Our robot club needs a radio-controlled, wheeled hobby combat robot that wins by getting under its opponent and lifting it until the wheels lose their grip or it rolls over. One driver uses it in short indoor bouts on a flat, dry, dusty wooden floor. Opponents push, lift and tip. Cutting and spinning weapons are banned.

At the start it must fit the event's box with any folding parts folded. In the ring it may spread out. It needs a switch, reachable from outside, that cuts all drives, and it must stop when the radio signal is lost. The driver changes the battery between bouts. Our chargers and leads suit 7.2 V.

We are a small model-engineering workshop with turning, milling, gear cutting, sawing and plastic printing. Local firms cast, mould, laser-cut, bend, weld, coat and make circuit boards. Our own hours are free; bought items and outside work are not.

| Need | Target or limit |
|---|---|
| Quantity | 1 a year |
| Mass, ready to fight | 1.5 kg at most |
| Start box, length x width x height | 400 x 300 x 250 mm |
| Width in the ring | 550 mm at most |
| Load at the lifter's tip | 0.76 kg, one edge of a 1.5 kg opponent |
| Lift | from the floor to at least 250 mm, within 1.5 s |
| Top speed | at least 0.7 m/s |
| Ground clearance | at least 10 mm |
| Sideways tipping | caught before it leans 45 degrees |
| Battery | 7.2 V; 0.1 h with all motors stalled |
| Materials, bought parts and outside work | 400 euros at most |

**Design reasoning**

**1. What the lift demands**

The load is 0.76 x 9.81 = 7.5 N. A tip that starts on the floor and rises past 250 mm needs a long lance on a high pivot. I put the pivot 96 mm up and 39 mm behind the front axle, with the tip 221 mm away. The worst torque comes with the lance level: 7.5 x 0.221 = 1.66 N m, or about 1.7 with the lance's own weight.

A full-width lifting plate is the alternative. At 200 x 220 x 1.5 mm in aluminium it weighs about 177 g, most of it ahead of the wheels. A blade 8.5 mm deep and 3 mm thick weighs about 10 g, and the link behind it about 25 g. It also finds narrower gaps, so the lance wins.

**2. A narrow head between two wheel pods**

The lift gearing sits in a head 48 mm wide. A pod stands on each side, and the two bays between take the battery and the electronics. Two cross bars and two struts tie the three together.

Each pod has four 60 mm wheels at 70 mm pitch. Two wheels on the same 210 mm wheelbase would leave 150 mm between their rims, where an opponent's edge can lift the belly. Four leave gaps of 10 mm. The outer plates' lower edges stand 12.5 mm above the floor. The wheel gears, close beside the wheels and within their outline, have 38 teeth and come down to 30 - 19.9 = 10.1 mm. With 42 teeth they would hang at 8.1 mm, 1.9 mm too low.

A steel weight of 0.15 kg hangs under the rear cross bar, 200 mm behind the front axle. Without it the robot weighs an estimated 1.1 kg, with its centre of mass about 115 mm behind the front axle, and resists with 1.1 x 115 = 127 kg mm. The load with the lance level makes 0.76 x 182 = 138, so the robot would nose over about 20 degrees onto its prongs in mid-lift. The weight brings 127 + 0.15 x 200 = 157 kg mm. Longer pods would also cure this but widen the gaps between the wheels.

**3. One motor type, with our own gears**

The cost limit counts bought parts but not our hours. So I buy four plain 260 motors (12,000 rpm, 13 mN m and 2.4 A stalled) instead of geared units, and cut all gears but the motors' own pinions here.

*Drive.* Three 14:46 stages and a 40:38 stage give 33.7:1.
- Speed: 12,000 / 33.7 = 356 rpm, or 1.12 m/s unloaded.
- Stall torque: 0.013 x 33.7 x 0.91^4 = 0.30 N m a side.
- Need: with a robot of 1.4 kg and the load on the wheels and a friction of 0.8, (13.7 + 7.5) x 0.8 / 2 x 0.03 = 0.25 N m. While all wheels share the weight, they slip before the motors stall. In a loaded lift the first wheels bear it, two meshes further on: 0.013 x 33.7 x 0.91^6 = 0.25 N m, so the motors may stall first.

The 40-tooth drive gear meshes with both middle wheel gears, and 32-tooth idlers carry the turn to the end wheels. All four turn the same way without belts or tensioners. The gears' tips are cut 0.1 mm short, because their axles stand on screws and may lie a little close.

*Lift.* Stages of 14:72, 17:71, 17:57 and 17:59 give 250:1. Two motors stall at 2 x 0.013 x 250 x 0.88^4 = 3.9 N m. One would give 1.95 and work at 87 % of stall, so I use two on one first gear.

The last gear is a 21-tooth sector. A full wheel has a tip radius of 30.5 mm, but the head's nose is only about 26 mm from the pivot.

**4. Keeping a blow out of the teeth**

A falling opponent can drive the lance backwards. A disc spring therefore clamps the third gear between two keyed plates, set to slip at 2 N m. That is 2 x 59 / 17 = 6.9 N m at the lance, above the motors' stall. The acetal teeth then carry 2 / 0.0285 = 70 N, or 70 / (5 x 1 x 0.42) = 33 MPa, about half their strength. A clutch on the pivot would need 3.5 times the torque.

Two horns on the root link meet a collar at the ends of travel. A Hall sensor lets the board halt the lance before them.

**5. Fitting the start box**

With the lance out, the robot is 427 mm long. The blade therefore hinges 90 mm from the pivot and folds up 65 degrees. The length is then about 332 mm, from prong tips to covers, and the height 215 mm. Elastic cord opens the blade against a block, which carries the lifting load.

Side arms catch a sideways tip. Fixed arms of useful length break the 300 mm width, so they fold back by hand and rubber bands open them: about 255 mm folded, 495 mm open. Their brackets sit 77 mm up, where the heel screws clear the drive gears by about 0.7 mm; 2 mm lower they would foul them. The tips meet the floor at a lean of 27 degrees. They are polycarbonate, which bends and springs back. About 4 N bends a tip some 20 mm and lets the lean reach about 33 degrees.

**6. Grip against turning**

The first and third wheels of each pod have silicone tyres. The second and fourth are bare acetal with 18 lugs, which slide sideways more easily when the long wheelbase turns. This costs push: with the weight shared evenly and frictions of 0.8 and 0.25, about 12.3 x (0.4 + 0.125) = 6.5 N.

**7. Materials and processes for a single robot**

No piece repays a mould.
- Plates are laser-cut: 5052 for head and pods, 7075 for lance and prongs, acetal for outer plates and fins. Seats that place bearings, axles or motors are reamed or milled.
- Gears are hobbed. Module 0.5 teeth are about 0.8 mm thick, too fine for our plastic printing. Large gears are mostly acetal; small pinions are brass, steel or 7075.
- Shafts, axles, bosses and bushes are turned; cross bars and feet are sawn from square bar, and the weight from 30 x 8 mm steel flat.
- Wheels, side arms and brackets are milled from sheet.
- Covers are 0.6 mm polypropylene, laser-cut and bent hot. With cutting weapons banned, they need only keep out dirt and knocks.

Bought parts include motors and their pinions, ball bearings, plastic bushes, battery, receiver, switch, disc spring, ties and screws.

**8. Power and wiring**

Four stalled motors draw 4 x 2.4 = 9.6 A. A 1.1 Ah pack gives 1.1 / 9.6 = 0.11 h. The current passes a 10 A fuse and a rocker switch at the rear of the head, which cuts all drives. Each motor has its own bridge and a resettable fuse that holds 1.1 A. Without radio pulses the board is to brake all motors.

Battery leads cross the head through grommets in the plates' windows. No cable crosses a moving joint.

**9. Assembly and service**

1. Press gears and bushes together, bond the bosses into the head plates, and set the clutch.
2. Build the lift train on the right head plate, add the lance and collar, and close with the left plate.
3. Screw on the struts, then add cross bars, switch, trays, board, receiver and the steel weight.
4. Close each gearbox with its pod plate and screw the pods to bars and struts.
5. Add drive gears, idlers, wheel gears, wheels, outer plates, prongs, fins and side arms.
6. Strap in the battery, teach the lance its stops with the robot on a block, and screw and tie on the covers.

Only the right rear cover comes off to change the battery. Motors slide out through slots with their pinions on. Thread-locker stays off the polycarbonate, which it would crack.

**10. Check against the brief**

| Target | Verdict |
|---|---|
| Quantity | Met: no moulds or dies for one |
| Mass | To be weighed: 1.25 kg by estimate, nearer 1.4 kg on a sum by groups, both with the steel weight |
| Start box | Met while held folded: about 332 x 255 x 215 mm. Nothing latches the arms or the blade, so a hand or the box must hold them |
| Ring width | Met: 495 of 550 mm |
| Load, 0.76 kg | Torque met: 1.7 of 3.9 N m. Balance on the wheels in a steady lift not shown: 157 against 138 kg mm by estimate, to be worked out from weighed axle loads |
| Lift height | Met without load: about 307 mm at the electronic halt. To be tested with 0.76 kg, since the balance rests on an estimate |
| Lift time | To be tested: about 0.6 s at the level-lance load, plus slowing near the ends |
| Speed | Met: 1.12 m/s unloaded; up to 7 N of drag still leaves 0.7 |
| Clearance | Met: 10.1 mm against 10 at the wheel gears, close beside the wheels. The plates keep 12.5 mm |
| Tipping | To be tested: touches at 27 degrees, about 33 under load |
| Battery | Voltage met. Time to be tested: 0.11 h by nominal capacity, but a pack gives less at 9.6 A. Under 0.96 Ah there, it must be a larger one. The resettable fuses open sooner in a real stall, so the club must say whether 0.1 h only sizes the pack |
| Cost | Not costed: materials, bought parts and outside work must be priced against 400 euros before ordering. Plain motors, own gears and flat parts serve it |
| Stop switch, lost signal | Switch met: it faces the open rear and cuts all drives. Lost signal not shown: the chip's program isn't in the model yet, and the receiver's fail-safe must send no pulses; test both before a bout |

Weak spots, still open:
- The balance in mid-lift has 157 - 138 = 19 kg mm to spare, on an estimated centre of mass. A sharp start of the lift adds to the load: stall torque puts 3.9 / 0.221 = 17.6 N on the tip, but the balance bears 157 / 182 = 0.86 kg, or 8.5 N, so the robot can dip onto its prongs. The board must ramp the start, which it doesn't yet.
- Full load draws about 1.05 A in each lift motor, close to the fuses' 1.1 A. With the lance level, robot and load balance only 19 / (1.25 + 0.76) = 9 mm behind the front axle, so nearly all the weight rests on the first wheels' silicone. A full push then takes up to (13.7 + 7.5) x 0.8 / 2 x 0.03 = 0.25 N m a side, or about the stalled 2.4 A in each drive motor, well above the 1.1 A that its fuse is sure to hold. All four fuses must be chosen anew, to hold through a push or a lift yet open before a motor overheats.
- The bare wheels cost push. The club must say whether 6.5 N, and less on dust, is enough.

design.py (build123d, millimetres) builds the pieces and their assembly, and ends with product, the parts list, where each made piece names the folder of its shop programs. Its other words: bodies: what moves as one, the first standing still; joins: how the copies of a body hold; joints: a tree, each at 0 in the pose drawn; flexible: thin and springy; stops: copies that meet at the end of a range; couples: gears, screws, belts and cables; rolls: how it runs on the floor; springs: their two ends; cables: drawn only; order: each copy with the way it comes from, and how far; show: about six seconds of the product at work; along: threaded on before the wire is fixed; yearly: how many are made in a year; spec: the ratings, loads, sizes and flows of such a product; drives: what moves each axis; tools: tool points with their payload. Part 1 of 3:

FILE: design.py
"""Hobby combat robot: a lance lifter on two pods of four geared wheels. x runs to the rear, y to the robot's right."""
import math
from collections import defaultdict, namedtuple

from build123d import *


LEFT, RIGHT = -1, 1
SIDES = {"left": LEFT, "right": RIGHT}
FOOTED = (Align.CENTER, Align.CENTER, Align.MIN)
HANGING = (Align.CENTER, Align.CENTER, Align.MAX)


def polar(centre, radius, angle):
    return centre[0] + radius * math.cos(math.radians(angle)), centre[1] + radius * math.sin(math.radians(angle))


def bearing_to(a, b):
    return math.degrees(math.atan2(b[1] - a[1], b[0] - a[0]))


def apex(a, from_a, b, from_b):
    """The point at these distances from a and b, on the right of the line from a to b."""
    span = math.dist(a, b)
    return polar(a, from_a, bearing_to(a, b) - math.degrees(math.acos((from_a**2 + span**2 - from_b**2) / (2 * from_a * span))))


# ---- Fasteners and fits
M2, M3 = 2, 3
M2_CLEAR, M3_CLEAR, M3_CORE = 2.2, 3.2, 2.5
TAP_DEPTH, CORE_DEPTH = 8, 10  # blind M3 holes in shafts and spacers
EDGE = 0.3  # lead-in on turned ends, and the break on the pod plates' edges
KNURL = 0.1  # a knurled hub stands so far over the bore of its plastic gear
PRESS, LIGHT_PRESS = 0.03, 0.02  # a dowel, and a motor's shaft, is so much tight in its reamed hole
METAL_KNURL = 0.06  # a knurled seat stands so far over the bore of an aluminium gear
BOND = 0.03  # room for retaining compound in a round seat
SLIDE = 0.03  # a pilot is so much under the reamed hole that it places
SPIGOT_HOLE_D, SPIGOT_L = 5, 1.3  # spigots place the lift's axles and motor posts; their screws only clamp
SPIGOT = (SPIGOT_HOLE_D - SLIDE, SPIGOT_L)
RUN = 0.05  # a shaft is so much under the bore that it runs in
SHEET, THICK_SHEET, FLAT_BAR = 1.5, 2, 3
WASHER_D, WASHER_T, STEEL_WASHER = 9, 0.8, (7, 0.5)
NUT_H, LOCK_NUT_H = 2.4, 4

# ---- Spur gears, 20 degrees
Gear = namedtuple("Gear", "module teeth shift topped", defaults=(0,))
TOPPED = 0.1  # off the tips in the wheel trains, whose axles stand on screws: a pair runs free with its centres 0.35 too close
WHEEL_GEAR, IDLER, DRIVE_GEAR = Gear(1, 38, 0, TOPPED), Gear(1, 32, 0, TOPPED), Gear(1, 40, 0, TOPPED)  # the wheel gears stay 10 clear of the floor
SMALL_PINION, BOX_GEAR = Gear(0.5, 14, 0.3), Gear(0.5, 46, -0.3)
FIRST_GEAR, FIRST_PINION, SECOND_GEAR = Gear(0.5, 72, -0.3), Gear(0.5, 17, 0), Gear(0.5, 71, 0)
CLUSTER_PINION, THIRD_GEAR, SECTOR = Gear(1, 17, 0), Gear(1, 57, 0), Gear(1, 59, 0)
PRESSURE_ANGLE = 20
THINNING = {1: 0.14, 0.5: 0.07}  # off each tooth for backlash, by module


def centres(a, b):
    return a.module * (a.teeth + b.teeth) / 2


def tip_d(gear):
    return gear.module * (gear.teeth + 2 + 2 * gear.shift) - 2 * gear.topped


def root_d(gear):
    return gear.module * (gear.teeth - 2.5 + 2 * gear.shift)


# ---- Pods: places are (x, z); levels are distances from the centre plane
WHEEL_D, WHEEL_W, TYRE_T = 60, 6, 2
TYRE_W, TYRE_LIP = 4, 1
GROOVE_D, SCALLOPS, SCALLOP_D, SCALLOP_DEPTH = 52, 12, 12, 1.5  # the tyre lies in a groove, and its lobes key into scallops in the floor
SCALLOP_R = (GROOVE_D + SCALLOP_D) / 2 - SCALLOP_DEPTH
TYRE_GRIP = 0.2  # the tyre is cut so much tight all round; the robot's weight squeezes it as much, so that all eight wheels touch
AXLE_Z = WHEEL_D / 2
AXLE_PITCH = 2 * centres(WHEEL_GEAR, IDLER)
WHEELS = [(k * AXLE_PITCH, AXLE_Z) for k in range(4)]
IDLERS = [(k * AXLE_PITCH, AXLE_Z) for k in (0.5, 2.5)]
DRIVE_AT = apex(WHEELS[2], centres(WHEEL_GEAR, DRIVE_GEAR), WHEELS[1], centres(WHEEL_GEAR, DRIVE_GEAR))
POD_OUT, POD_GAP = 103, 14
POD_IN = POD_OUT - SHEET
OUTER_IN = POD_OUT + POD_GAP
OUTER_OUT = OUTER_IN + FLAT_BAR
END_PLAY = 0.3
AXLE_D = 6
SLEEVE = [(AXLE_D - 0.08, POD_GAP)]  # turned pieces are lists of (diameter, length)
HUB_D, HUB_L, HUB_IN = 10, POD_GAP - END_PLAY, 2
GEAR_W, IDLER_W = 5, 4
WHEEL_GEAR_BLANK = [(HUB_D - 0.04, HUB_IN), (tip_d(WHEEL_GEAR), GEAR_W), (HUB_D - 0.04, HUB_L - HUB_IN - GEAR_W)]
IDLER_NECK_D = 8  # passes between two wheels
IDLER_BLANK = [(HUB_D, HUB_IN + 0.3), (tip_d(IDLER), IDLER_W), (IDLER_NECK_D, HUB_L - HUB_IN - 0.3 - IDLER_W)]
DRIVE_GEAR_LEVEL = POD_OUT + 2.3
SPOKES, SPOKE_W, WINDOW_R, GEAR_WINDOW_R = 4, 4, 3, 1.2
WHEEL_WINDOW, GEAR_WINDOW = (12.5, 22), (11.5, 15)  # inner and outer radius
WHEEL_SCREW_R, WHEEL_CBORE_D, WHEEL_CBORE_DEPTH = 8.5, 4, 2.2
LUGS, NOTCH_W, NOTCH_DEPTH = 18, 4.4, 2
NOTCH_R = 1.1
SPOKE_ANGLES = (13, 0, 30, 75)
OUTER_OUTLINE = [(-17.5, 14.5), (-15.5, 12.5), (231, 12.5), (231, 47.5), (139, 47.5), (139, 59), (70.5, 59), (70.5, 47.5), (-17.5, 47.5)]
SHAFT_HOLE_D = 6.2
POD_OUTLINE = [(-11, 19.5), (221, 19.5), (221, 40.5), (148, 40.5), (148, 77.5), (139, 81), (111, 97.5), (71, 81.5), (60, 80), (44, 72), (44, 40.5), (-11, 40.5)]
POD_SPARE_HOLE = (49.5, 69.5)
PRONG_OUTLINE = [(-85, -1.5), (-28, -5), (42, -5), (42, 5), (-85, 6)]
PRONG_SPARE_HOLES = [(-81, 2.2), (15, 0), (25, 0)]
FIN_OUTLINE = [(-17, -5), (70, -5), (70, 40), (58.5, 42)]
FIN_NOSE_R = 4.8

# ---- Drive gearboxes
BOX_GAP, BOX_SPACER_D = 15, 6
BOX_IN = POD_IN - BOX_GAP  # the gearbox plate's face toward the gears
BOX_SPACERS = [(DRIVE_AT[0] + dx, 57) for dx in (-30, 30)]
BOX_CENTRES = centres(SMALL_PINION, BOX_GEAR)
BOX_SECOND = polar(DRIVE_AT, BOX_CENTRES, 150)
BOX_FIRST = polar(BOX_SECOND, BOX_CENTRES, 28)
BOX_MOTOR = polar(BOX_FIRST, BOX_CENTRES, 12)
PIN_D, PIN_L = 3, 20
PIN_SLOT = 0.4  # the first pin's seat in the pod plate is so much longer than wide, so that both pins go in whatever their distance
BOX_GEAR_W, BOX_HUB_D, BOX_KNURL_D, BOX_TEETH_W = 3, 5, 5.6, 4.5
BOX_LEVELS = (2, 6, 10)  # where the first, second and output gear begin


def box_pinion_steps(level):
    return [(BOX_HUB_D, level - END_PLAY / 2), (BOX_KNURL_D, BOX_GEAR_W), (tip_d(SMALL_PINION), BOX_TEETH_W), (BOX_HUB_D, BOX_GAP - END_PLAY / 2 - level - BOX_GEAR_W - BOX_TEETH_W)]


BOX_PINION_A, BOX_PINION_B = box_pinion_steps(BOX_LEVELS[0]), box_pinion_steps(BOX_LEVELS[1])
Bush = namedtuple("Bush", "bore outside length flange thickness")
BUSH_4, BUSH_6 = Bush(4, 5.5, 4, 9.5, 0.75), Bush(6, 8, 4, 12, 1)
SHAFT_TAIL = 3.5  # the output shaft starts so far behind the gearbox plate's face
SHAFT_OUT = OUTER_OUT - 1  # its end shows in the outer plate
FLAT_AT, FLAT_L = 2, SHAFT_OUT - DRIVE_GEAR_LEVEL
DRIVE_SHAFT = [(BUSH_4.bore - RUN, SHAFT_TAIL + 0.85), (BOX_HUB_D, BOX_LEVELS[2] - 0.85), (BOX_KNURL_D, BOX_GEAR_W), (8, 0.8), (BUSH_6.bore - RUN, SHAFT_OUT - POD_IN + 1.2)]
GEAR_COLLAR, COLLAR_BORE = [(9, OUTER_IN - DRIVE_GEAR_LEVEL - IDLER_W - END_PLAY)], 6

# ---- 260 motor and its pinion
MOTOR_D, MOTOR_L, MOTOR_CAP = 23.8, 27, 5
MOTOR_BOSS_D, MOTOR_BOSS_H, MOTOR_SHAFT_D, MOTOR_SHAFT_L = 6.2, 1.6, 2, 8
MOTOR_SCREW_R, MOTOR_TAB_R, MOTOR_TAB_L = 8.5, 8, 2.5
MOTOR_TAIL_H, MOTOR_PINION_W = 1.5, 4
MOTOR_PINION_AT = MOTOR_SHAFT_L - MOTOR_PINION_W
MOTOR_SEAT_D, MOTOR_SLOT_W, MOTOR_SLOT_L, MOTOR_SLOT_TURN = MOTOR_BOSS_D + RUN, 2.4, 25, 20
MOTOR_RPM, MOTOR_STALL = 12000, 0.013

# ---- Head
HEAD_OUT = 24
HEAD_IN = HEAD_OUT - SHEET
FLOOR_Z = 33  # top of the cross bars
HEAD_OUTLINE = [(12.5, 106), (13, 84.5), (18, 76.5), (103, FLOOR_Z), (213, FLOOR_Z), (213, 96), (193.5, 125.5), (26, 121.5), (20, 118.5), (15.5, 113)]
EYE, SECOND_AT = (39, 96), (111, 89)
FIRST_AT = polar(SECOND_AT, centres(FIRST_PINION, SECOND_GEAR), 16)
THIRD_AT = apex(EYE, centres(SECTOR, CLUSTER_PINION), SECOND_AT, centres(THIRD_GEAR, CLUSTER_PINION))
TOP_SPACER, CHIN_SPACER = (150.5, 119.5), (101, 41)
HEAD_SPACERS = [(109.5, 118), TOP_SPACER, CHIN_SPACER, (206, 90)]
HEAD_SPARE_HOLES = [(73.5, 118), (70.5, 54)]
HEAD_VENT_AT, HEAD_VENT_D = (156, 101), 4.5
WIRE_WINDOW_AT, WIRE_WINDOW, WIRE_WINDOW_R = (157, 53), (54, 22), 8
ROD_D = 6
STRUT_IN = HEAD_OUT + STEEL_WASHER[1]
HEAD_SPACER, STRUT = [(ROD_D, 2 * HEAD_IN)], [(ROD_D, POD_IN - STRUT_IN)]
STUD_L = 14
BEARING_BORE, BEARING_D, BEARING_W = 6, 12, 4
BOSS_D, BOSS_SEAT_D, BOSS_PROUD, BOSS_SPIGOT = 16, 14, 3, 2.5
BOSS = [(BOSS_SEAT_D - BOND, BOSS_SPIGOT), (BOSS_D, BOSS_PROUD)]
BOSS_BORES = [(BEARING_D - 0.008, BEARING_W), (10, 0.4), (7, BOSS_SPIGOT + BOSS_PROUD - BEARING_W - 0.4)]
BEARING_IN = HEAD_OUT - BOSS_SPIGOT
SHAFT_END, SHOULDER = HEAD_OUT + BOSS_PROUD + END_PLAY, BEARING_IN - END_PLAY / 2
JOURNAL = (BEARING_BORE, SHAFT_END - SHOULDER)

# ---- Lift gearing: y of each left face
LINK_Y, SECTOR_W = -19, 5
SECTOR_Y = LINK_Y + FLAT_BAR
SECTOR_HUB_R, SECTOR_TEETH = 15, 21
SECTOR_TURN = -22  # from the link's rearward axis
SECTOR_SCREW_R, SECTOR_SCREW_ANGLES = 10.5, (-125, -45, 45, 125)  # uneven, so that link, sector and shaft fit together one way only
SECTOR_HOLE_D, SECTOR_HOLE_R, SECTOR_HOLE_PITCH = 9, 19.5, 38
PIVOT_SEAT_D, PIVOT_FLANGE, RING_SHOULDER_D = 8, (27, 3.5), 7.2
CLUSTER_TEETH_W, CLUSTER_HUB_D, CLUSTER_GEAR_W = 6, 12, 5
CLUSTER = [(tip_d(CLUSTER_PINION), CLUSTER_TEETH_W), (CLUSTER_HUB_D, CLUSTER_GEAR_W)]
CLUSTER_L = CLUSTER_TEETH_W + CLUSTER_GEAR_W
# Slip clutch: a disc spring clamps the third gear, dry, between two plates that are keyed to the pinion. At 400 N it slips at 2 N m,
# which is 7 N m at the lance: above the motors' stall, and half of what the acetal teeth bear
CLUTCH_TEETH_W, CLUTCH_HUB_L, CLUTCH_FLAT_AT, CLUTCH_THREAD_L, CLUTCH_PITCH = 7.5, 15, 5.3, 6.5, 0.75
CLUTCH = [(tip_d(CLUSTER_PINION), CLUTCH_TEETH_W), (CLUSTER_HUB_D, CLUTCH_HUB_L)]
CLUTCH_PLATE_D, CLUTCH_PLAY = 26, 0.1
DISC_OD, DISC_ID, DISC_T, DISC_FREE, DISC_FITTED = 25, 12.2, 0.7, 1.6, 1.3  # DIN 2093 C 25
THIN_NUT_AF, THIN_NUT_H = 14, 2
THIRD_Y = SECTOR_Y
THIRD_GEAR_Y = THIRD_Y + CLUTCH_TEETH_W + THICK_SHEET
SECOND_Y = THIRD_GEAR_Y - 0.5
FIRST_PINION_Y, FIRST_GEAR_Y, FIRST_GEAR_W = SECOND_Y + CLUSTER_TEETH_W - 0.5, 16.5, 4
FIRST_BODY_D, FIRST_KNURL_D = 6.8, 7.4
LIGHTENING = (6, 18.5, 10)  # count, radius and diameter of the holes in the third gear
CLIP_GROOVE_D, CLIP_T, CLIP_D = 5, 0.7, 11
BUSH_ROOM = BUSH_6.thickness + 0.1  # from a cluster's face to what keeps it on its axle
CLIP_Y = SECOND_Y - BUSH_ROOM - CLIP_T
# End stops: two horns on the root link meet a collar on the third axle, with a tooth and a half of the sector to spare
LIFT_FLOOR, LIFT_STOPS, HORN_REACH, HORN_ROOT_R, HORN_R = -33, (-35, 68), 25, 12, 3
COLLAR_D, COLLAR_W, COLLAR_RECESS = 26, 3.1, (13, 0.7)  # it reaches over the bush's flange into the link's plane
COLLAR_Y = THIRD_Y - BUSH_ROOM + COLLAR_RECESS[1]
STOP_COLLAR = [(10, HEAD_IN + COLLAR_Y - COLLAR_W), (COLLAR_D, COLLAR_W)]
# The rod magnet lies across the pivot shaft, square to the Hall element at mid travel, so that the signal rises all the way
MAGNET_Y, MAGNET, SENSOR = 13.5, (4, 8), (18.5, 15, 2.6)
SENSOR_R = BOSS_SEAT_D / 2  # the sensor's board butts against the boss
FLANGE_Y = SECTOR_Y + SECTOR_W
PIVOT_SHAFT = [JOURNAL, (RING_SHOULDER_D, SHOULDER + LINK_Y), (PIVOT_SEAT_D - SLIDE, FLANGE_Y - LINK_Y), PIVOT_FLANGE,
               (PIVOT_SEAT_D, SHOULDER - 1 - FLANGE_Y - PIVOT_FLANGE[1]), (RING_SHOULDER_D, 1), JOURNAL]
FIRST_SHAFT = [JOURNAL, (FIRST_BODY_D, SHOULDER + FIRST_PINION_Y), (tip_d(FIRST_PINION), CLUSTER_TEETH_W), (FIRST_BODY_D, FIRST_GEAR_Y - 1 - FIRST_PINION_Y - CLUSTER_TEETH_W),
               (9, 1), (FIRST_KNURL_D, FIRST_GEAR_W), (FIRST_BODY_D, SHOULDER - FIRST_GEAR_Y - FIRST_GEAR_W), JOURNAL]


def axle_steps(cluster_end):
    shoulder = cluster_end + BUSH_ROOM
    return [SPIGOT, (BUSH_6.bore - RUN, HEAD_IN + shoulder), AXLE_RING, (BUSH_6.bore - RUN, HEAD_IN - shoulder - AXLE_RING[1]), SPIGOT]


AXLE_RING, AXLE_END = (7, 2), HEAD_IN + SPIGOT_L
SECOND_AXLE, THIRD_AXLE = axle_steps(SECOND_Y + CLUSTER_L), axle_steps(THIRD_Y + CLUTCH_TEETH_W + CLUTCH_HUB_L)
CLIP_GROOVE = (CLIP_GROOVE_D, AXLE_END + CLIP_Y, CLIP_T + 0.05)  # diameter, start and width, for a DIN 6799 clip
LIFT_MOTOR_ANGLES = (-57, 13)
LIFT_MOTORS = [polar(FIRST_AT, centres(SMALL_PINION, FIRST_GEAR), a) for a in LIFT_MOTOR_ANGLES]
MOTOR_POSTS, MOTOR_POST_L = [(122, 72), (170, 98)], 8
MOTOR_POST = [SPIGOT, (7, MOTOR_POST_L), SPIGOT]
MOTOR_PLATE_Y = HEAD_IN - MOTOR_POST_L - THICK_SHEET

# ---- Lance
LINK_L, LINK_ROOT_R, LINK_END_R, LINK_ANGLE = 90, 18, 6.5, 15
HINGE_AT = polar(EYE, -LINK_L, LINK_ANGLE)
BLADE_L, BLADE_W, BLADE_TAIL, BLADE_POINT, BLADE_ANGLE = 142, 8.5, 25, 25, -22.3
CORD_SEAT, CORD_SEAT_DEPTH = (8.5, 22.5), 2  # keeps the cord on the tail
BLADE_HOLES, BLADE_FIRST_HOLE, BLADE_PITCH = 14, 11, 9.1
HINGE_D, HINGE_WASHER = 4.5, 0.5
BLADE_Y = SECTOR_Y + HINGE_WASHER
BLADE_BUSH = [(7, HINGE_WASHER), (HINGE_D - RUN, FLAT_BAR + END_PLAY)]
# One face of the blade's stop bears the tail, and so the load; the other ends the fold 16 degrees short of the cord's dead centre
BLADE_FOLD, STOP_L, STOP_FOLD_L = 65, 19, 5.6
STOP_NOSE = (BLADE_W / 2 * math.tan(math.radians(BLADE_FOLD / 2)), BLADE_W / 2)
STOP_OUTLINE = [STOP_NOSE, (STOP_L, BLADE_W / 2), (STOP_L, 11), (7, 15.9), polar(STOP_NOSE, STOP_FOLD_L, 180 - BLADE_FOLD)]
STOP_SCREWS = [(10.5, 55), (17, 28)]  # distance from the hinge, and angle from the tail
CORD_D, CORD_TURNS = 2.5, 5
CORD_ON_LINK, CORD_ON_TAIL = (1.5, 3.5), (10.3, 2.6)  # the first turn's distance from the hinge, and the pitch

# ---- Side arms: u along the robot, v outward from the pod plate
BRACKET_AT, DROOP, BACK_SPARE = (109, 77), 6, 1  # high enough for the heel's screw to clear the drive gear
BRACKET_T, BRACKET_L, BRACKET_BAR, BRACKET_SCREW_U = 6, 74, 6, 30
BRACKET_SCREWS = [(BRACKET_AT[0] + u, BRACKET_AT[1]) for u in (-BRACKET_SCREW_U, BRACKET_SCREW_U)]
LUG_R, PIVOT_V, ANCHOR = 5.5, 10.5, (15.5, 3)
ANCHORS = [(-ANCHOR[0], ANCHOR[1]), ANCHOR]  # one for each hand
SPOT_FACE_D, SPOT_FACE_AT = 8, 5.5  # the bracket's screws bear so far from the plate
ARM_T, ARM_L, ARM_ROOT_R, ARM_TIP_R, ARM_SWEEP = 4, 130, 6.5, 4.6, 5.5
HEEL, HEEL_R = (-9.7, BRACKET_BAR + M3 / 2 - PIVOT_V), 3.8
ARM_PIVOT_D, ARM_PLAY = 4.1, 0.2  # the bore is slack, so that the bush's flange and the screw's head take the arm's moment
ARM_BUSH = [(2 * LUG_R, HINGE_WASHER), (ARM_PIVOT_D - 0.15, ARM_T + ARM_PLAY)]
INSERT_HOLE_D = 4  # for a heat-set M3 insert in the heel
BAND_T, PEG_D, HEEL_PEG_L, ANCHOR_PEG_L = 1.4, 4.2, 2.5, 6  # the band hooks on two spacer tubes

# ---- Cross frame and electrics
BAR, FOOT, BAR_X = 6, 8, (118, 190)
FOOT_SCREW_Y, SWITCH_SCREW_Y, TRAY_SCREW_Y, COVER_SCREW_Y = 11, 5, (40, 85), (32, 60)
FOOT_TAP, FOOT_CORE = 5.5, 7
WEIGHT, WEIGHT_X, SCREW_HEAD_HOLE_D = (30, 83, 8), 200, 7  # 0.15 kg of steel, so that the robot does not nose over in mid-lift
TRAY_T = 1.5
TRAY_OUTLINE = [(108, HEAD_OUT + 2), (199, HEAD_OUT + 2), (211, 41), (211, 99.5), (108, 99.5)]
TRAY_TOP = FLOOR_Z + TRAY_T
VOLTS = 7.2
BOARD_AT, BOARD_L, BOARD_W, BOARD_T, BOARD_R, STANDOFF_L = (176, 68), 66, 54, 1.6, 2, 10
BOARD_HOLES = [(i * (BOARD_L / 2 - 4), j * (BOARD_W / 2 - 4)) for i in (-1, 1) for j in (-1, 1)]
BOARD_TOP = TRAY_TOP + STANDOFF_L + BOARD_T
XH_PITCH, XT_PITCH = 2.5, 5  # JST XH and Amass XT30 sockets
SOCKETS = {"right drive": (-21, 22), "lift 1": (-7, 22), "lift 2": (7, 22), "left drive": (2, -22), "battery": (28, 14), "switch": (28, -3), "receiver": (-20, -22), "sensor": (12, -22)}  # pin 1
BATTERY_AT, BATTERY_CELL_D, BATTERY_L, STRAP_W = (156, 56), 17, 58, 12
BATTERY_W, CELL_SLOT_W, CELL_SINK = 3 * BATTERY_CELL_D, 9.5, 1  # the cells sink into slots in the tray
BATTERY_Z = TRAY_TOP - CELL_SINK
PLUG_AT, PLUG_L, PLUG_W, PLUG_T = (178, 76), 9, 10.2, 5.2  # where the halves of the battery's XT30 meet, on the right head plate
CLIPS_AT = {"sensor": (94, 72), "lift": (171, 73)}
RECEIVER_AT, RECEIVER = (179, 78), (34, 20, 11)
SWITCH_Z, SWITCH_CUT, SWITCH_DEPTH, SWITCH_TABS = 56, (19.2, 13), 20, (0, 7)
SWITCH_PLATE_W, SWITCH_PLATE_H = 34, 37
SWITCH_X = BAR_X[1] + FOOT / 2 + SHEET

# ---- Covers: a panel's outline runs counter-clockwise, and its flanges bend inward from whole edges.
# A flange's own panel has that edge as its x axis; its outline names the corners beyond (0, 0) and the edge's end.
Panel = namedtuple("Panel", "outline flanges holes", defaults=((), ()))
Flange = namedtuple("Flange", "edge angle radius panel")
COVER_T = 0.6
RIB_PITCH, RIB_GROOVE, REAR_RIB_ANGLE = 2, (0.8, 0.1), 45  # the sheet is bought embossed; the ribs cross each bend square
TIE_W, TIE_T, TIE_HOLE, TIE_LEVER = 2.5, 0.9, 3.6, 8
TIE_LEG = ROD_D / 2 + TIE_T / 2
COVER_Y, FRONT_COVER_W, FRONT_SLOPE, COVER_SPARE_HOLE = 26, 41, 12.5, (-12, -29)
FRONT_TIE_Y, REAR_TIE_Y, TOP_TIE_Y, CHIN_TIE_Y = 37, 82, (-15, 18), -5
EDGE_TIE_X, EDGE_TIE_Y, CORNER_TIE_AT = (160, 197), 94, (231.5, 99.8, 65.7)


def strip(width, length, *flanges, holes=()):
    return Panel([(width, length), (0, length)], flanges, holes)


FRONT_COVER = Panel(
    [(9, 0), (-33.5, 0), (-33.5, -FRONT_COVER_W), (-7, -33), (9, -33)],
    [Flange(1, 92, 14, strip(FRONT_COVER_W, 6, Flange(2, 31, 40, strip(FRONT_COVER_W, 16.95, Flange(2, 57 - FRONT_SLOPE, 15, strip(
        FRONT_COVER_W, 21, holes=[(FRONT_COVER_W + COVER_Y - y, 16.1, M3_CLEAR) for y in COVER_SCREW_Y])))))),
     Flange(2, 20, 5, Panel([(41, 1), (49, 17), (17, 29)]))],
    [*((u, COVER_Y - FRONT_TIE_Y, TIE_HOLE) for u in (-TIE_LEG, TIE_LEG)), (*COVER_SPARE_HOLE, TIE_HOLE)])
REAR_COVER_AT, REAR_COVER_TILT = (158, 26.5, 109.5), (18, 2)
REAR_SIDE = Panel([(94, 39.9), (3, 36.7)], (), [(14.5, 6.5, TIE_HOLE), (47.7, 33.1, TIE_HOLE), (84.5, 34.3, TIE_HOLE)])
REAR_COVER = Panel(
    [(0, 0), (-20, -65), (85, -65), (40, 0)],
    [Flange(0, 27, 10, Panel([(62, 11), (57.5, 11), (48, 30), (33, 25), (-4, 13)], (), [(2.5, 6.5, TIE_HOLE)])),
     Flange(1, 24, 4, Panel([(94, 7), (-3, 7)], [Flange(2, 24, 4, Panel([(93, 7), (-1, 7)], [Flange(2, 24, 4, REAR_SIDE)]))])),
     Flange(2, 99, 2, Panel([(86, 16), (92, 48), (22.3, 67.8)], (), [(78, 19.5, TIE_HOLE)]))])
STRIP_Y, STRIP_W, STRIP_AT, STRIP_SLOPE, CHIN_BEND = -10.4, 32.4, (52, 127.6), 0.6, 63.5
HEAD_STRIP = Panel(
    [(0, 0), (45, 0), (75, -9), (136, -9), (136, STRIP_W), (0, STRIP_W)],
    [Flange(5, 90 + STRIP_SLOPE, 40, strip(STRIP_W, 1, Flange(2, CHIN_BEND, 21, strip(STRIP_W, 93, holes=[(CHIN_TIE_Y - STRIP_Y, 82 + v, TIE_HOLE) for v in (-TIE_LEG, TIE_LEG)]))))],
    [(TOP_SPACER[0] - STRIP_AT[0] + u, y - STRIP_Y, TIE_HOLE) for u in (-TIE_LEG, TIE_LEG) for y in TOP_TIE_Y])


# ---- Shared features
def length_of(steps):
    return sum(length for _, length in steps)


def start_of(steps, index):
    return length_of(steps[:index])


def turned(steps, bore=0, tapped=False, edge=EDGE):
    """A stepped round piece along z, with lead-ins at its ends, and a bore or a blind M3 hole in each end."""
    long = length_of(steps)
    rim = [(d / 2, start_of(steps, k) + z) for k, (d, length) in enumerate(steps) for z in (0, length)]
    if edge:
        rim = [(rim[0][0] - edge, 0), (rim[0][0], edge), *rim[1:-1], (rim[-1][0], long - edge), (rim[-1][0] - edge, long)]
    with BuildPart() as piece:
        with BuildSketch(Plane.XZ):
            mouths = [(bore / 2 + edge, long), (bore / 2, long - edge), (bore / 2, edge), (bore / 2 + edge, 0)] if bore and edge else [(bore / 2, long), (bore / 2, 0)]
            Polygon(*rim, *mouths, align=None)
        revolve(axis=Axis.Z)
        if tapped:
            with Locations(Rot(0, 0, 0), Pos(0, 0, long) * Rot(180, 0, 0)):
                add(blind_thread(), mode=Mode.SUBTRACT)
    return piece.part


def blind_thread(depth=TAP_DEPTH, core=CORE_DEPTH):
    """The room of a blind M3 hole that runs along +z."""
    with BuildPart() as room:
        with BuildSketch(Plane.XZ):
            Polygon((0, 0), (M3 / 2 + EDGE, 0), (M3 / 2, EDGE), (M3 / 2, depth), (M3_CORE / 2, depth), (M3_CORE / 2, core), (0, core + 0.3 * M3_CORE), align=None)
        revolve(axis=Axis.Z)
    return room.part


def toothed(gear):
    """The section of a spur gear, with a tooth on +x."""
    angle = math.radians(PRESSURE_ANGLE)
    pitch = gear.module * gear.teeth / 2
    base, root, tip = pitch * math.cos(angle), root_d(gear) / 2, tip_d(gear) / 2
    thick = gear.module * (math.pi / 2 + 2 * gear.shift * math.tan(angle)) - THINNING[gear.module]

    def flank(radius, middle, hand):
        roll = math.acos(min(base / radius, 1))
        return polar((0, 0), radius, middle + hand * math.degrees(thick / (2 * pitch) + math.tan(angle) - angle - math.tan(roll) + roll))

    low, step, edges = (base if base > root + 0.1 else root), 360 / gear.teeth, []
    for middle in (k * step for k in range(gear.teeth)):
        for hand in (-1, 1):
            edges.append(Edge.make_three_point_arc(*(flank(r, middle, hand) for r in (low, (low + tip) / 2, tip))))
            if low > root:
                edges.append(Edge.make_line(flank(root, middle, hand), flank(low, middle, hand)))
        edges.append(Edge.make_three_point_arc(flank(tip, middle, -1), polar((0, 0), tip, middle), flank(tip, middle, 1)))
        edges.append(Edge.make_line(flank(root, middle, 1), flank(root, middle + step, -1)))
    return Face(Wire(edges))


def geared(steps, index, gear, bore=0, tapped=False, edge=EDGE):
    """A turned blank whose step of that index is cut into teeth."""
    with BuildPart() as piece:
        add(turned([(root_d(gear) - 0.2 if k == index else d, length) for k, (d, length) in enumerate(steps)], bore, tapped, edge))
        with BuildSketch(Plane.XY.offset(start_of(steps, index))):
            add(toothed(gear))
            Circle(root_d(gear) / 2 - 2 * EDGE, mode=Mode.SUBTRACT)
        extrude(amount=steps[index][1])
    return piece.part


def disc_gear(gear, width, bore):
    return geared([(tip_d(gear), width)], 0, gear, bore)


def windows(radii, corner):
    """The openings between the spokes, which lie on x and y."""
    with BuildSketch() as sketch:
        Circle(radii[1])
        Circle(radii[0], mode=Mode.SUBTRACT)
        with PolarLocations(0, SPOKES // 2, angular_range=180):
            Rectangle(3 * radii[1], SPOKE_W, mode=Mode.SUBTRACT)
        fillet(sketch.vertices(), corner)
    return sketch.sketch


def web(a, ra, b, rb):
    """Two circles and the tangents between them."""
    way, lean = bearing_to(a, b), math.degrees(math.acos((ra - rb) / math.dist(a, b)))
    a1, a2, b1, b2 = polar(a, ra, way + lean), polar(a, ra, way - lean), polar(b, rb, way + lean), polar(b, rb, way - lean)
    return Face(Wire([Edge.make_three_point_arc(a1, polar(a, -ra, way), a2), Edge.make_line(a2, b2), Edge.make_three_point_arc(b2, polar(b, rb, way), b1), Edge.make_line(b1, a1)]))


def holes(d, *places):
    with BuildSketch() as sketch:
        with Locations(*places):
            Circle(d / 2)
    return sketch.sketch


def motor_screws(motor, gear):
    """A motor's two screws stand square to the line to the gear that it drives."""
    return [polar(motor, MOTOR_SCREW_R, bearing_to(motor, gear) + a) for a in (-90, 90)]


def slot_way(motor, gear):
    return bearing_to(gear, motor) + MOTOR_SLOT_TURN


def motor_seat(motor, gear, d=MOTOR_SEAT_D):
    """The seat of a motor's boss, with a slot to the plate's edge: the motor goes in and out with its pinion on."""
    with BuildSketch() as seat:
        with Locations(Location((*motor, 0), slot_way(motor, gear))):
            Circle(d / 2)
            Rectangle(MOTOR_SLOT_L, MOTOR_SLOT_W, align=(Align.MIN, Align.CENTER))
    return seat.sketch


def flatted(steps, flat_at, flat_l):
    """The room of two flats on the last stretch of a turned piece."""
    with BuildPart() as room:
        with Locations((0, 0, length_of(steps) - flat_l)), PolarLocations(flat_at, 2):
            Box(steps[-1][0], steps[-1][0], flat_l, align=(Align.MIN, Align.CENTER, Align.MIN))
    return room.part


def corners(panel, edge=None):
    return list(panel.outline) if edge is None else [(0, 0), (edge, 0), *panel.outline]


def unfolded(panel, grain, plane=Plane.XY, edge=None):
    """Each panel with its plane and corners, and each bend with its section and axis; the ribs run along the grain's x."""
    outline = corners(panel, edge)
    yield panel, grain, plane, outline
    for flange in panel.flanges:
        a, b = (plane.from_local_coords(outline[k % len(outline)]) for k in (flange.edge, flange.edge + 1))
        axis, up = Axis(b - plane.z_dir * flange.radius, a - b), plane.z_dir * COVER_T
        yield flange, grain, Face(Wire.make_polygon([a, b, b + up, a + up])), axis
        way, normal = (v.rotate(Axis((0, 0, 0), axis.direction), -flange.angle) for v in (grain.x_dir, plane.z_dir))
        bent = Plane(grain.origin.rotate(axis, -flange.angle), way, normal)
        yield from unfolded(flange.panel, bent, Plane(axis.position + normal * flange.radius, axis.direction, normal), (a - b).length)


def ribbed(shape, grain):
    """A panel, or a bend's section, less the fine grooves between the sheet's ribs."""
    (width, depth), box = RIB_GROOVE, grain.to_local_coords(shape).bounding_box()
    with BuildPart() as grooves:
        with BuildSketch(Plane(grain.from_local_coords((box.min.X - 1, 0, COVER_T)), grain.y_dir, grain.x_dir)):
            with Locations(*[(k * RIB_PITCH, 0) for k in range(math.floor(box.min.Y / RIB_PITCH), math.ceil(box.max.Y / RIB_PITCH) + 1)]):
                Polygon((0, -depth), (width, depth), (-width, depth), align=None)
        extrude(amount=box.size.X + 2)
    return shape - grooves.part


def folded(cover, rib_angle=0):
    with BuildPart() as sheet:
        for feature, grain, place, lines in unfolded(cover, Plane((0, RIB_PITCH / 4, 0)).rotated((0, 0, rib_angle))):
            if isinstance(feature, Flange):
                revolve(ribbed(place, grain), Axis(lines.position, -lines.direction), feature.angle)
                continue
            with BuildSketch(place):
                Polygon(*lines, align=None)
                for u, v, d in feature.holes:
                    add(holes(d, (u, v)), mode=Mode.SUBTRACT)
            add(ribbed(extrude(amount=COVER_T, mode=Mode.PRIVATE), grain))
    return sheet.part


# ---- Pod pieces
def pod_plan():
    """The pod plate's outline and screw holes."""
    with BuildSketch() as plan:
        Polygon(*POD_OUTLINE, align=None)
        fillet(plan.vertices().sort_by(Axis.Y)[-1], 4)
        fillet([v for v in plan.vertices() if v.Y < 85], 1.5)
        bars = [(x, FLOOR_Z - BAR / 2) for x in BAR_X]
        add(holes(M3_CLEAR, *WHEELS, *IDLERS, *BOX_SPACERS, *BRACKET_SCREWS, *bars, SECOND_AT, POD_SPARE_HOLE), mode=Mode.SUBTRACT)
    return plan.sketch


def pin_slot():
    """It points at the second gear pin, whose round seat places the gearbox; the slot's flanks keep it from turning."""
    with BuildSketch() as slot:
        with Locations(BOX_FIRST):
            SlotCenterToCenter(PIN_SLOT, PIN_D + RUN, rotation=bearing_to(BOX_SECOND, BOX_FIRST))
    return slot.sketch


def make_pod_plate():
    with BuildPart() as plate:
        with BuildSketch():
            add(pod_plan())
            add(holes(BUSH_6.outside, DRIVE_AT), mode=Mode.SUBTRACT)
            add(holes(PIN_D + RUN, BOX_SECOND), mode=Mode.SUBTRACT)
            add(pin_slot(), mode=Mode.SUBTRACT)
        extrude(amount=SHEET)
        chamfer([edge for face in plate.faces().filter_by(Plane.XY) for edge in face.outer_wire().edges()], EDGE)
    return plate.part


def make_outer_plate():
    with BuildPart() as plate:
        with BuildSketch() as sketch:
            Polygon(*OUTER_OUTLINE, align=None)
            fillet(sketch.vertices(), 0.8)
            add(holes(M3_CLEAR, *WHEELS, *IDLERS), mode=Mode.SUBTRACT)
            add(holes(SHAFT_HOLE_D, DRIVE_AT), mode=Mode.SUBTRACT)
        extrude(amount=FLAT_BAR)
    return plate.part


def make_prong():
    with BuildPart() as prong:
        with BuildSketch() as sketch:
            Polygon(*PRONG_OUTLINE, align=None)
            fillet(sketch.vertices(), 1)
            add(holes(M3_CLEAR, (0, 0), (AXLE_PITCH / 2, 0), *PRONG_SPARE_HOLES), mode=Mode.SUBTRACT)
        extrude(amount=FLAT_BAR)
    return prong.part


def make_fin():
    with BuildPart() as fin:
        with BuildSketch() as sketch:
            Polygon(*FIN_OUTLINE, align=None)
            fillet(sketch.vertices().sort_by(Axis.X)[0], FIN_NOSE_R)
            fillet([v for v in sketch.vertices() if v.X > AXLE_PITCH / 2], 2.5)
            add(holes(M3_CLEAR, (0, 0), (AXLE_PITCH / 2, 0)), mode=Mode.SUBTRACT)
        extrude(amount=FLAT_BAR)
    return fin.part


def make_axle_sleeve():
    return turned(SLEEVE, M3)


def wheel(diameter, notches):
    with BuildPart() as disc:
        with BuildSketch():
            Circle(diameter / 2)
            if notches:
                with PolarLocations(diameter / 2, notches, 180 / notches):
                    RectangleRounded(2 * NOTCH_DEPTH, NOTCH_W, NOTCH_R, mode=Mode.SUBTRACT)
            add(windows(WHEEL_WINDOW, WINDOW_R), mode=Mode.SUBTRACT)
            Circle(HUB_D / 2, mode=Mode.SUBTRACT)
        extrude(amount=WHEEL_W)
        with Locations((WHEEL_SCREW_R, 0, WHEEL_W), (-WHEEL_SCREW_R, 0, WHEEL_W)):
            CounterBoreHole(M2_CLEAR / 2, WHEEL_CBORE_D / 2, WHEEL_CBORE_DEPTH)
    return disc.part


def tyre_ring(grip=0):
    """The section of a tyre, and of its groove."""
    with BuildSketch() as ring:
        Circle(WHEEL_D / 2)
        Circle(GROOVE_D / 2 - grip, mode=Mode.SUBTRACT)
        with PolarLocations(SCALLOP_R - grip, SCALLOPS):
            Circle(SCALLOP_D / 2)
        Circle(WHEEL_D / 2, mode=Mode.INTERSECT)
    return ring.sketch


def make_smooth_wheel():
    with BuildPart() as rim:
        add(wheel(WHEEL_D - 2 * TYRE_T, 0))
        with BuildSketch(Plane.XY.offset(TYRE_LIP)):
            add(tyre_ring())
        extrude(amount=TYRE_W, mode=Mode.SUBTRACT)
    return rim.part


def make_notched_wheel():
    return wheel(WHEEL_D, LUGS)


def make_tyre():
    with BuildPart() as tyre:
        extrude(tyre_ring(TYRE_GRIP), TYRE_W)
    return tyre.part


def make_wheel_gear():
    with BuildPart() as gear:
        add(geared(WHEEL_GEAR_BLANK, 1, WHEEL_GEAR, AXLE_D))
        with BuildSketch(Plane.XY.offset(HUB_IN)):
            add(windows(GEAR_WINDOW, GEAR_WINDOW_R))
            add(holes(M2, (WHEEL_SCREW_R, 0), (-WHEEL_SCREW_R, 0)))
        extrude(amount=GEAR_W, mode=Mode.SUBTRACT)
    return gear.part


def make_idler():
    return geared(IDLER_BLANK, 1, IDLER, AXLE_D)


def drive_gear_bore():
    """A slot that takes both flats of the output shaft; its corners are round for the cutter."""
    with BuildSketch() as bore:
        RectangleRounded(2 * FLAT_AT + RUN, BUSH_6.bore, 0.8)
    return bore.sketch


def make_drive_gear():
    with BuildPart() as gear:
        with BuildSketch():
            add(toothed(DRIVE_GEAR))
            add(drive_gear_bore(), mode=Mode.SUBTRACT)
        extrude(amount=IDLER_W)
    return gear.part


def make_gear_collar():
    """It fills the output shaft between the drive gear and the outer plate, and so keeps the gear in mesh."""
    return turned(GEAR_COLLAR, COLLAR_BORE)


# ---- Gearbox pieces
def make_gearbox_plate():
    with BuildPart() as plate:
        with BuildSketch():
            with BuildLine():
                FilletPolyline((68, 51), (DRIVE_AT[0], 39), (141, 51), (141, 65), (128, 78), (114, 78), (68, 61), radius=5, close=True)
            make_face()
            add(holes(M3_CLEAR, *BOX_SPACERS), mode=Mode.SUBTRACT)
            add(holes(BUSH_4.outside, DRIVE_AT), mode=Mode.SUBTRACT)
            add(holes(PIN_D - PRESS, BOX_FIRST, BOX_SECOND), mode=Mode.SUBTRACT)
            add(motor_seat(BOX_MOTOR, BOX_FIRST), mode=Mode.SUBTRACT)
            add(holes(M2_CLEAR, *motor_screws(BOX_MOTOR, BOX_FIRST)), mode=Mode.SUBTRACT)
        extrude(amount=THICK_SHEET)
    return plate.part


def make_gearbox_gear():
    return disc_gear(BOX_GEAR, BOX_GEAR_W, BOX_KNURL_D - KNURL)


def make_output_gear():
    """It is pressed over the shaft's knurl up to a shoulder, which holds it square."""
    return disc_gear(BOX_GEAR, BOX_GEAR_W, BOX_KNURL_D - METAL_KNURL)


def make_first_gearbox_pinion():
    return geared(BOX_PINION_A, 2, SMALL_PINION, PIN_D + RUN)


def make_second_gearbox_pinion():
    return geared(BOX_PINION_B, 2, SMALL_PINION, PIN_D + RUN)


def make_drive_shaft():
    with BuildPart() as shaft:
        add(turned(DRIVE_SHAFT))
        add(flatted(DRIVE_SHAFT, FLAT_AT, FLAT_L), mode=Mode.SUBTRACT)
    return shaft.part


# ---- Head pieces
def make_head_plate():
    with BuildPart() as plate:
        with BuildSketch() as sketch:
            Polygon(*HEAD_OUTLINE, align=None)
            fillet(sketch.vertices(), 2)
            feet = [(x, FLOOR_Z + FOOT / 2) for x in BAR_X]
            add(holes(M3_CLEAR, *HEAD_SPACERS, *HEAD_SPARE_HOLES, *feet), mode=Mode.SUBTRACT)
            add(holes(SPIGOT_HOLE_D, *MOTOR_POSTS, SECOND_AT, THIRD_AT), mode=Mode.SUBTRACT)
            add(holes(BOSS_SEAT_D, EYE, FIRST_AT), mode=Mode.SUBTRACT)
            add(holes(HEAD_VENT_D, HEAD_VENT_AT), mode=Mode.SUBTRACT)
            with Locations(WIRE_WINDOW_AT):
                RectangleRounded(*WIRE_WINDOW, WIRE_WINDOW_R, mode=Mode.SUBTRACT)
        extrude(amount=SHEET)
    return plate.part


def make_boss():
    with BuildPart() as boss:
        add(turned(BOSS))
        for k, (d, depth) in enumerate(BOSS_BORES):
            with Locations((0, 0, start_of(BOSS_BORES, k))):
                Cylinder(d / 2, depth, align=FOOTED, mode=Mode.SUBTRACT)
        Cone(BOSS_BORES[0][0] / 2 + EDGE, BOSS_BORES[0][0] / 2, EDGE, align=FOOTED, mode=Mode.SUBTRACT)
    return boss.part


def make_head_spacer():
    return turned(HEAD_SPACER, tapped=True)


def make_strut():
    return turned(STRUT, tapped=True)


def make_second_axle():
    groove_d, start, width = CLIP_GROOVE
    with BuildPart() as axle:
        add(turned(SECOND_AXLE, tapped=True))
        with BuildSketch(Plane.XY.offset(start)):
            Circle(AXLE_D)
            Circle(groove_d / 2, mode=Mode.SUBTRACT)
        extrude(amount=width, mode=Mode.SUBTRACT)
    return axle.part


def make_third_axle():
    return turned(THIRD_AXLE, tapped=True)


def make_stop_collar():
    with BuildPart() as collar:
        add(turned(STOP_COLLAR))
        Hole(AXLE_D / 2)
        with Locations((0, 0, length_of(STOP_COLLAR))):
            Cylinder(COLLAR_RECESS[0] / 2, COLLAR_RECESS[1], align=HANGING, mode=Mode.SUBTRACT)
            Cone(COLLAR_RECESS[0] / 2, COLLAR_RECESS[0] / 2 + EDGE, EDGE, align=HANGING, mode=Mode.SUBTRACT)
    return collar.part


def make_motor_post():
    return turned(MOTOR_POST, M3)


def make_first_shaft():
    return geared(FIRST_SHAFT, 2, FIRST_PINION, tapped=True)


def make_pivot_shaft():
    with BuildPart() as shaft:
        add(turned(PIVOT_SHAFT, tapped=True))
        with Locations(*sector_screws(-SECTOR_TURN)):
            Hole(M3 / 2)
        with Locations(Location((0, 0, SHAFT_END + MAGNET_Y), (90, 0, 0))):
            Hole(MAGNET[0] / 2 + BOND)
    return shaft.part


def make_cluster_pinion():
    return geared(CLUSTER, 0, CLUSTER_PINION, BUSH_6.outside)


def make_clutch_pinion():
    with BuildPart() as pinion:
        add(geared(CLUTCH, 0, CLUSTER_PINION, BUSH_6.outside))
        add(flatted(CLUTCH, CLUTCH_FLAT_AT, CLUTCH_HUB_L), mode=Mode.SUBTRACT)
    return pinion.part


def make_clutch_plate():
    with BuildPart() as plate:
        with BuildSketch():
            Circle(CLUTCH_PLATE_D / 2)
            with BuildSketch(mode=Mode.SUBTRACT):
                Circle(CLUSTER_HUB_D / 2 + CLUTCH_PLAY)
                Rectangle(2 * (CLUTCH_FLAT_AT + CLUTCH_PLAY), CLUTCH_PLATE_D, mode=Mode.INTERSECT)
        extrude(amount=THICK_SHEET)
    return plate.part


def make_first_gear():
    return disc_gear(FIRST_GEAR, FIRST_GEAR_W, FIRST_KNURL_D - KNURL)


def make_second_gear():
    return disc_gear(SECOND_GEAR, CLUSTER_GEAR_W, CLUSTER_HUB_D - KNURL)


def make_third_gear():
    with BuildPart() as gear:
        add(disc_gear(THIRD_GEAR, CLUSTER_GEAR_W, CLUSTER_HUB_D + RUN))
        with PolarLocations(LIGHTENING[1], LIGHTENING[0]):
            Hole(LIGHTENING[2] / 2)
    return gear.part


def sector_screws(turn=0):
    return [polar((0, 0), SECTOR_SCREW_R, turn + a) for a in SECTOR_SCREW_ANGLES]


def sector_blank(rim):
    """The sector before its teeth: it ends in the middle of a gap on each side."""
    half = SECTOR_TEETH * 180 / SECTOR.teeth
    back = half + math.degrees(math.acos(SECTOR_HUB_R / (root_d(SECTOR) / 2 - 2)))
    with BuildSketch() as blank:
        with BuildLine():
            for hand in (-1, 1):
                Polyline(polar((0, 0), rim, hand * half), polar((0, 0), root_d(SECTOR) / 2 - 2, hand * half), polar((0, 0), SECTOR_HUB_R, hand * back))
            CenterArc((0, 0), rim, -half, 2 * half)
            CenterArc((0, 0), SECTOR_HUB_R, back, 360 - 2 * back)
        make_face()
        Circle(PIVOT_SEAT_D / 2, mode=Mode.SUBTRACT)
        add(holes(M3_CLEAR, *sector_screws()), mode=Mode.SUBTRACT)
        add(holes(SECTOR_HOLE_D, *(polar((0, 0), SECTOR_HOLE_R, k * SECTOR_HOLE_PITCH) for k in (-1, 0, 1))), mode=Mode.SUBTRACT)
    return blank.sketch


def make_sector():
    with BuildPart() as sector:
        with BuildSketch():
            add(toothed(SECTOR))
            add(sector_blank(tip_d(SECTOR) / 2 + 1), mode=Mode.INTERSECT)
        extrude(amount=SECTOR_W)
    return sector.part

def make_motor_plate():
    with BuildPart() as plate:
        with BuildSketch():
            add(web(MOTOR_POSTS[0], 5, LIFT_MOTORS[0], MOTOR_D / 2))
            add(web(LIFT_MOTORS[0], MOTOR_D / 2, LIFT_MOTORS[1], MOTOR_D / 2))
            add(web(LIFT_MOTORS[1], MOTOR_D / 2, MOTOR_POSTS[1], 5))
            add(holes(SPIGOT_HOLE_D, *MOTOR_POSTS), mode=Mode.SUBTRACT)
            add([motor_seat(motor, FIRST_AT) for motor in LIFT_MOTORS], mode=Mode.SUBTRACT)
            add(holes(M2_CLEAR, *(p for motor in LIFT_MOTORS for p in motor_screws(motor, FIRST_AT))), mode=Mode.SUBTRACT)
        extrude(amount=THICK_SHEET)
    return plate.part


# ---- Lance and side arms
def horns():
    """The centres of the link's horns, each where it touches the stop collar at one end of the lift."""
    axle = bearing_to(EYE, THIRD_AT)
    spread = axle - bearing_to(EYE, apex(EYE, HORN_REACH, THIRD_AT, COLLAR_D / 2 + HORN_R))
    return [polar((0, 0), HORN_REACH, axle + hand * spread + lift - LINK_ANGLE) for hand, lift in zip((-1, 1), LIFT_STOPS)]


def stop_screws(hinge_at=(0, 0), tail=0):
    return [polar(hinge_at, distance, tail + angle) for distance, angle in STOP_SCREWS]


def make_root_link():
    with BuildPart() as link:
        with BuildSketch():
            add(web((0, 0), LINK_ROOT_R, (-LINK_L, 0), LINK_END_R))
            add([web((0, 0), HORN_ROOT_R, horn, HORN_R) for horn in horns()])
            Circle(PIVOT_SEAT_D / 2, mode=Mode.SUBTRACT)
            add(holes(M3_CLEAR, *sector_screws(SECTOR_TURN)), mode=Mode.SUBTRACT)
            add(holes(M3, (-LINK_L, 0), *stop_screws((-LINK_L, 0), BLADE_ANGLE - LINK_ANGLE)), mode=Mode.SUBTRACT)
        extrude(amount=FLAT_BAR)
    return link.part


def make_blade_stop():
    with BuildPart() as stop:
        with BuildSketch() as sketch:
            Polygon(*STOP_OUTLINE, align=None)
            fillet(sketch.vertices(), 0.8)
            add(holes(M3_CLEAR, *stop_screws()), mode=Mode.SUBTRACT)
        extrude(amount=FLAT_BAR)
    return stop.part


BLADE_HOLE_X = [-BLADE_FIRST_HOLE - k * BLADE_PITCH for k in range(BLADE_HOLES)]
POINT_HOLE = (BLADE_HOLE_X[-1], -0.8)


def make_blade():
    half = BLADE_W / 2
    with BuildPart() as blade:
        with BuildSketch() as sketch:
            Polygon((BLADE_TAIL, -half), (BLADE_TAIL, half), (BLADE_POINT - BLADE_L, half), (-BLADE_L, -0.5), (-BLADE_L, -2.9), (BLADE_POINT - BLADE_L, -half), align=None)
            with Locations((CORD_SEAT[0], -half)):
                Rectangle(CORD_SEAT[1] - CORD_SEAT[0], 2 * CORD_SEAT_DEPTH, align=(Align.MIN, Align.CENTER), mode=Mode.SUBTRACT)
            fillet(sketch.vertices(), 0.9)
            Circle(HINGE_D / 2, mode=Mode.SUBTRACT)
            add(holes(M3_CLEAR, *((x, 0) for x in BLADE_HOLE_X[:-1]), POINT_HOLE), mode=Mode.SUBTRACT)
        extrude(amount=FLAT_BAR)
    return blade.part


def make_blade_bush():
    return turned(BLADE_BUSH, M3 + RUN, edge=0)


def make_arm_bush():
    return turned(ARM_BUSH, M3 + RUN, edge=0)


def bracket_plan(back):
    with BuildSketch() as plan:
        with BuildLine():
            FilletPolyline((-BRACKET_L / 2, back), (BRACKET_L / 2, back), (BRACKET_L / 2, BRACKET_BAR), (LUG_R, BRACKET_BAR), (LUG_R, PIVOT_V + LUG_R),
                           (-LUG_R, PIVOT_V + LUG_R), (-LUG_R, BRACKET_BAR), (-BRACKET_L / 2, BRACKET_BAR), radius=2.2, close=True)
        make_face()
    return plan.sketch


def make_arm_bracket():
    """Its back is bevelled, so that the arm swings out a little downhill and reaches for the floor."""
    seat = Plane(Rot(DROOP, 0, 0) * Plane.XZ.location).reverse()
    with BuildPart() as bracket:
        extrude(bracket_plan(-BACK_SPARE), BRACKET_T / 2, both=True)
        split(bisect_by=seat)
        with Locations((0, PIVOT_V, 0)):
            Hole(M3_CLEAR / 2)
        with Locations(*ANCHORS):
            Hole(M3 / 2)
        with Locations(seat.offset(SPOT_FACE_AT)), Locations((-BRACKET_SCREW_U, 0), (BRACKET_SCREW_U, 0)):
            Hole(M3_CLEAR / 2)
            Cylinder(SPOT_FACE_D / 2, 2, align=FOOTED, mode=Mode.SUBTRACT)
    return bracket.part


ARM_TIP = polar((0, 0), ARM_L, 90 + ARM_SWEEP)


def make_side_arm():
    with BuildPart() as arm:
        with BuildSketch() as sketch:
            add(web((0, 0), ARM_ROOT_R, ARM_TIP, ARM_TIP_R))
            add(web(HEEL, HEEL_R, polar((0, 0), 45, 90 + ARM_SWEEP), ARM_TIP_R))
            add(web((0, 0), ARM_ROOT_R, HEEL, HEEL_R))
            Polygon((0, 0), polar((0, 0), 45, 90 + ARM_SWEEP), HEEL, align=None)
            Circle(ARM_PIVOT_D / 2, mode=Mode.SUBTRACT)
            add(holes(INSERT_HOLE_D, HEEL), mode=Mode.SUBTRACT)
            add(holes(M3_CLEAR, ARM_TIP), mode=Mode.SUBTRACT)
        extrude(amount=ARM_T / 2, both=True)
    return arm.part


# ---- Cross frame
def make_cross_bar():
    with BuildPart() as bar:
        Box(BAR, 2 * POD_IN, BAR)
        with Locations(*[(0, side * y, 0) for side in (LEFT, RIGHT) for y in TRAY_SCREW_Y + COVER_SCREW_Y]):
            Hole(M3 / 2)
        with Locations((0, -FOOT_SCREW_Y, 0), (0, FOOT_SCREW_Y, 0)):
            Hole(M3_CLEAR / 2)
        with Locations(*[Pos(0, side * POD_IN, 0) * Rot(side * 90, 0, 0) for side in (LEFT, RIGHT)]):
            add(blind_thread(), mode=Mode.SUBTRACT)
    return bar.part


def make_foot():
    with BuildPart() as foot:
        Box(FOOT, 2 * HEAD_IN, FOOT)
        with Locations((0, -FOOT_SCREW_Y, 0), (0, FOOT_SCREW_Y, 0)):
            Hole(M3 / 2)
        with Locations(*[Pos(0, side * SWITCH_SCREW_Y, 0) * Rot(0, 90, 0) for side in (LEFT, RIGHT)]):
            Hole(M3 / 2)
        with Locations(*[Pos(0, side * HEAD_IN, 0) * Rot(side * 90, 0, 0) for side in (LEFT, RIGHT)]):
            add(blind_thread(FOOT_TAP, FOOT_CORE), mode=Mode.SUBTRACT)
    return foot.part


def make_rear_weight():
    """It hangs on the rear cross bar's spare cover holes; its wide holes clear the heads of the foot's screws."""
    with BuildPart() as weight:
        with BuildSketch():
            Rectangle(WEIGHT[0], WEIGHT[1])
            add(holes(M3_CLEAR, *((BAR_X[1] - WEIGHT_X, side * COVER_SCREW_Y[0]) for side in (LEFT, RIGHT))), mode=Mode.SUBTRACT)
            add(holes(SCREW_HEAD_HOLE_D, *((BAR_X[1] - WEIGHT_X, side * FOOT_SCREW_Y) for side in (LEFT, RIGHT))), mode=Mode.SUBTRACT)
        extrude(amount=WEIGHT[2])
    return weight.part


STRAP_Y = [BATTERY_AT[1] + way * (BATTERY_W / 2 + 0.5) for way in (-1, 1)]


def tray_plan():
    with BuildSketch() as plan:
        Polygon(*TRAY_OUTLINE, align=None)
        fillet(plan.vertices(), 2)
        add(holes(M3_CLEAR, *((x, y) for x in BAR_X for y in TRAY_SCREW_Y)), mode=Mode.SUBTRACT)
        add(holes(TIE_HOLE, *((x, EDGE_TIE_Y) for x in EDGE_TIE_X)), mode=Mode.SUBTRACT)
    return plan.sketch


def make_board_tray():
    with BuildPart() as tray:
        with BuildSketch():
            add(tray_plan())
            add(holes(M3_CLEAR, *((BOARD_AT[0] + u, BOARD_AT[1] + v) for u, v in BOARD_HOLES)), mode=Mode.SUBTRACT)
        extrude(amount=TRAY_T)
    return tray.part


def make_battery_tray():
    with BuildPart() as tray:
        with BuildSketch():
            add(tray_plan())
            with Locations(*[(BATTERY_AT[0], y) for y in STRAP_Y]):
                SlotOverall(STRAP_W + 3, 2.5, mode=Mode.SUBTRACT)
            with Locations(BATTERY_AT), GridLocations(0, BATTERY_CELL_D, 1, 3):
                RectangleRounded(BATTERY_L + 0.6, CELL_SLOT_W, 1, mode=Mode.SUBTRACT)
        extrude(amount=TRAY_T)
    return tray.part


def make_switch_plate():
    with BuildPart() as plate:
        with BuildSketch():
            with Locations((0, SWITCH_PLATE_H / 2)):
                RectangleRounded(SWITCH_PLATE_W, SWITCH_PLATE_H, 3)
            add(holes(M3_CLEAR, (-SWITCH_SCREW_Y, FOOT / 2), (SWITCH_SCREW_Y, FOOT / 2)), mode=Mode.SUBTRACT)
            with Locations((0, SWITCH_Z - FLOOR_Z)):
                Rectangle(*SWITCH_CUT, mode=Mode.SUBTRACT)  # for a 21 x 15 rocker switch
        extrude(amount=SHEET)
    return plate.part


def make_controller_board():
    with BuildPart() as board:
        with BuildSketch():
            RectangleRounded(BOARD_L, BOARD_W, BOARD_R)
            add(holes(M3_CLEAR, *BOARD_HOLES), mode=Mode.SUBTRACT)
        extrude(amount=BOARD_T)
    return board.part


# ---- Covers
def mirrored(cover):
    with BuildPart() as sheet:
        add(mirror(cover, Plane.XZ, mode=Mode.PRIVATE))
    return sheet.part


def make_left_front_cover():
    return folded(FRONT_COVER)


def make_right_front_cover():
    return mirrored(make_left_front_cover())


def make_left_rear_cover():
    return folded(REAR_COVER, REAR_RIB_ANGLE)


def make_right_rear_cover():
    return mirrored(make_left_rear_cover())


def make_head_strip():
    return folded(HEAD_STRIP)


# ---- Bought parts
def make_button_screw(length):
    with BuildPart() as screw:
        with BuildSketch(Plane.XZ):
            with BuildLine():
                Polyline((1.3, 1.65), (0, 1.65), (0, -length), (1.15, -length), (M3 / 2, 0.35 - length), (M3 / 2, 0), (2.85, 0), (2.85, 0.3))
                RadiusArc((2.85, 0.3), (1.3, 1.65), -3.2)
            make_face()
        revolve(axis=Axis.Z)
        with BuildSketch(Plane.XY.offset(0.55)):
            RegularPolygon(1, 6, major_radius=False)
        extrude(amount=2, mode=Mode.SUBTRACT)
    return screw.part


def make_cap_screw(length):
    with BuildPart() as screw:
        Cylinder(1.9, M2, align=FOOTED)
        chamfer(screw.edges().sort_by(Axis.Z)[-1], 0.2)
        Cylinder(M2 / 2, length, align=HANGING)
        with BuildSketch(Plane.XY.offset(0.9)):
            RegularPolygon(0.75, 6, major_radius=False)
        extrude(amount=2, mode=Mode.SUBTRACT)
    return screw.part
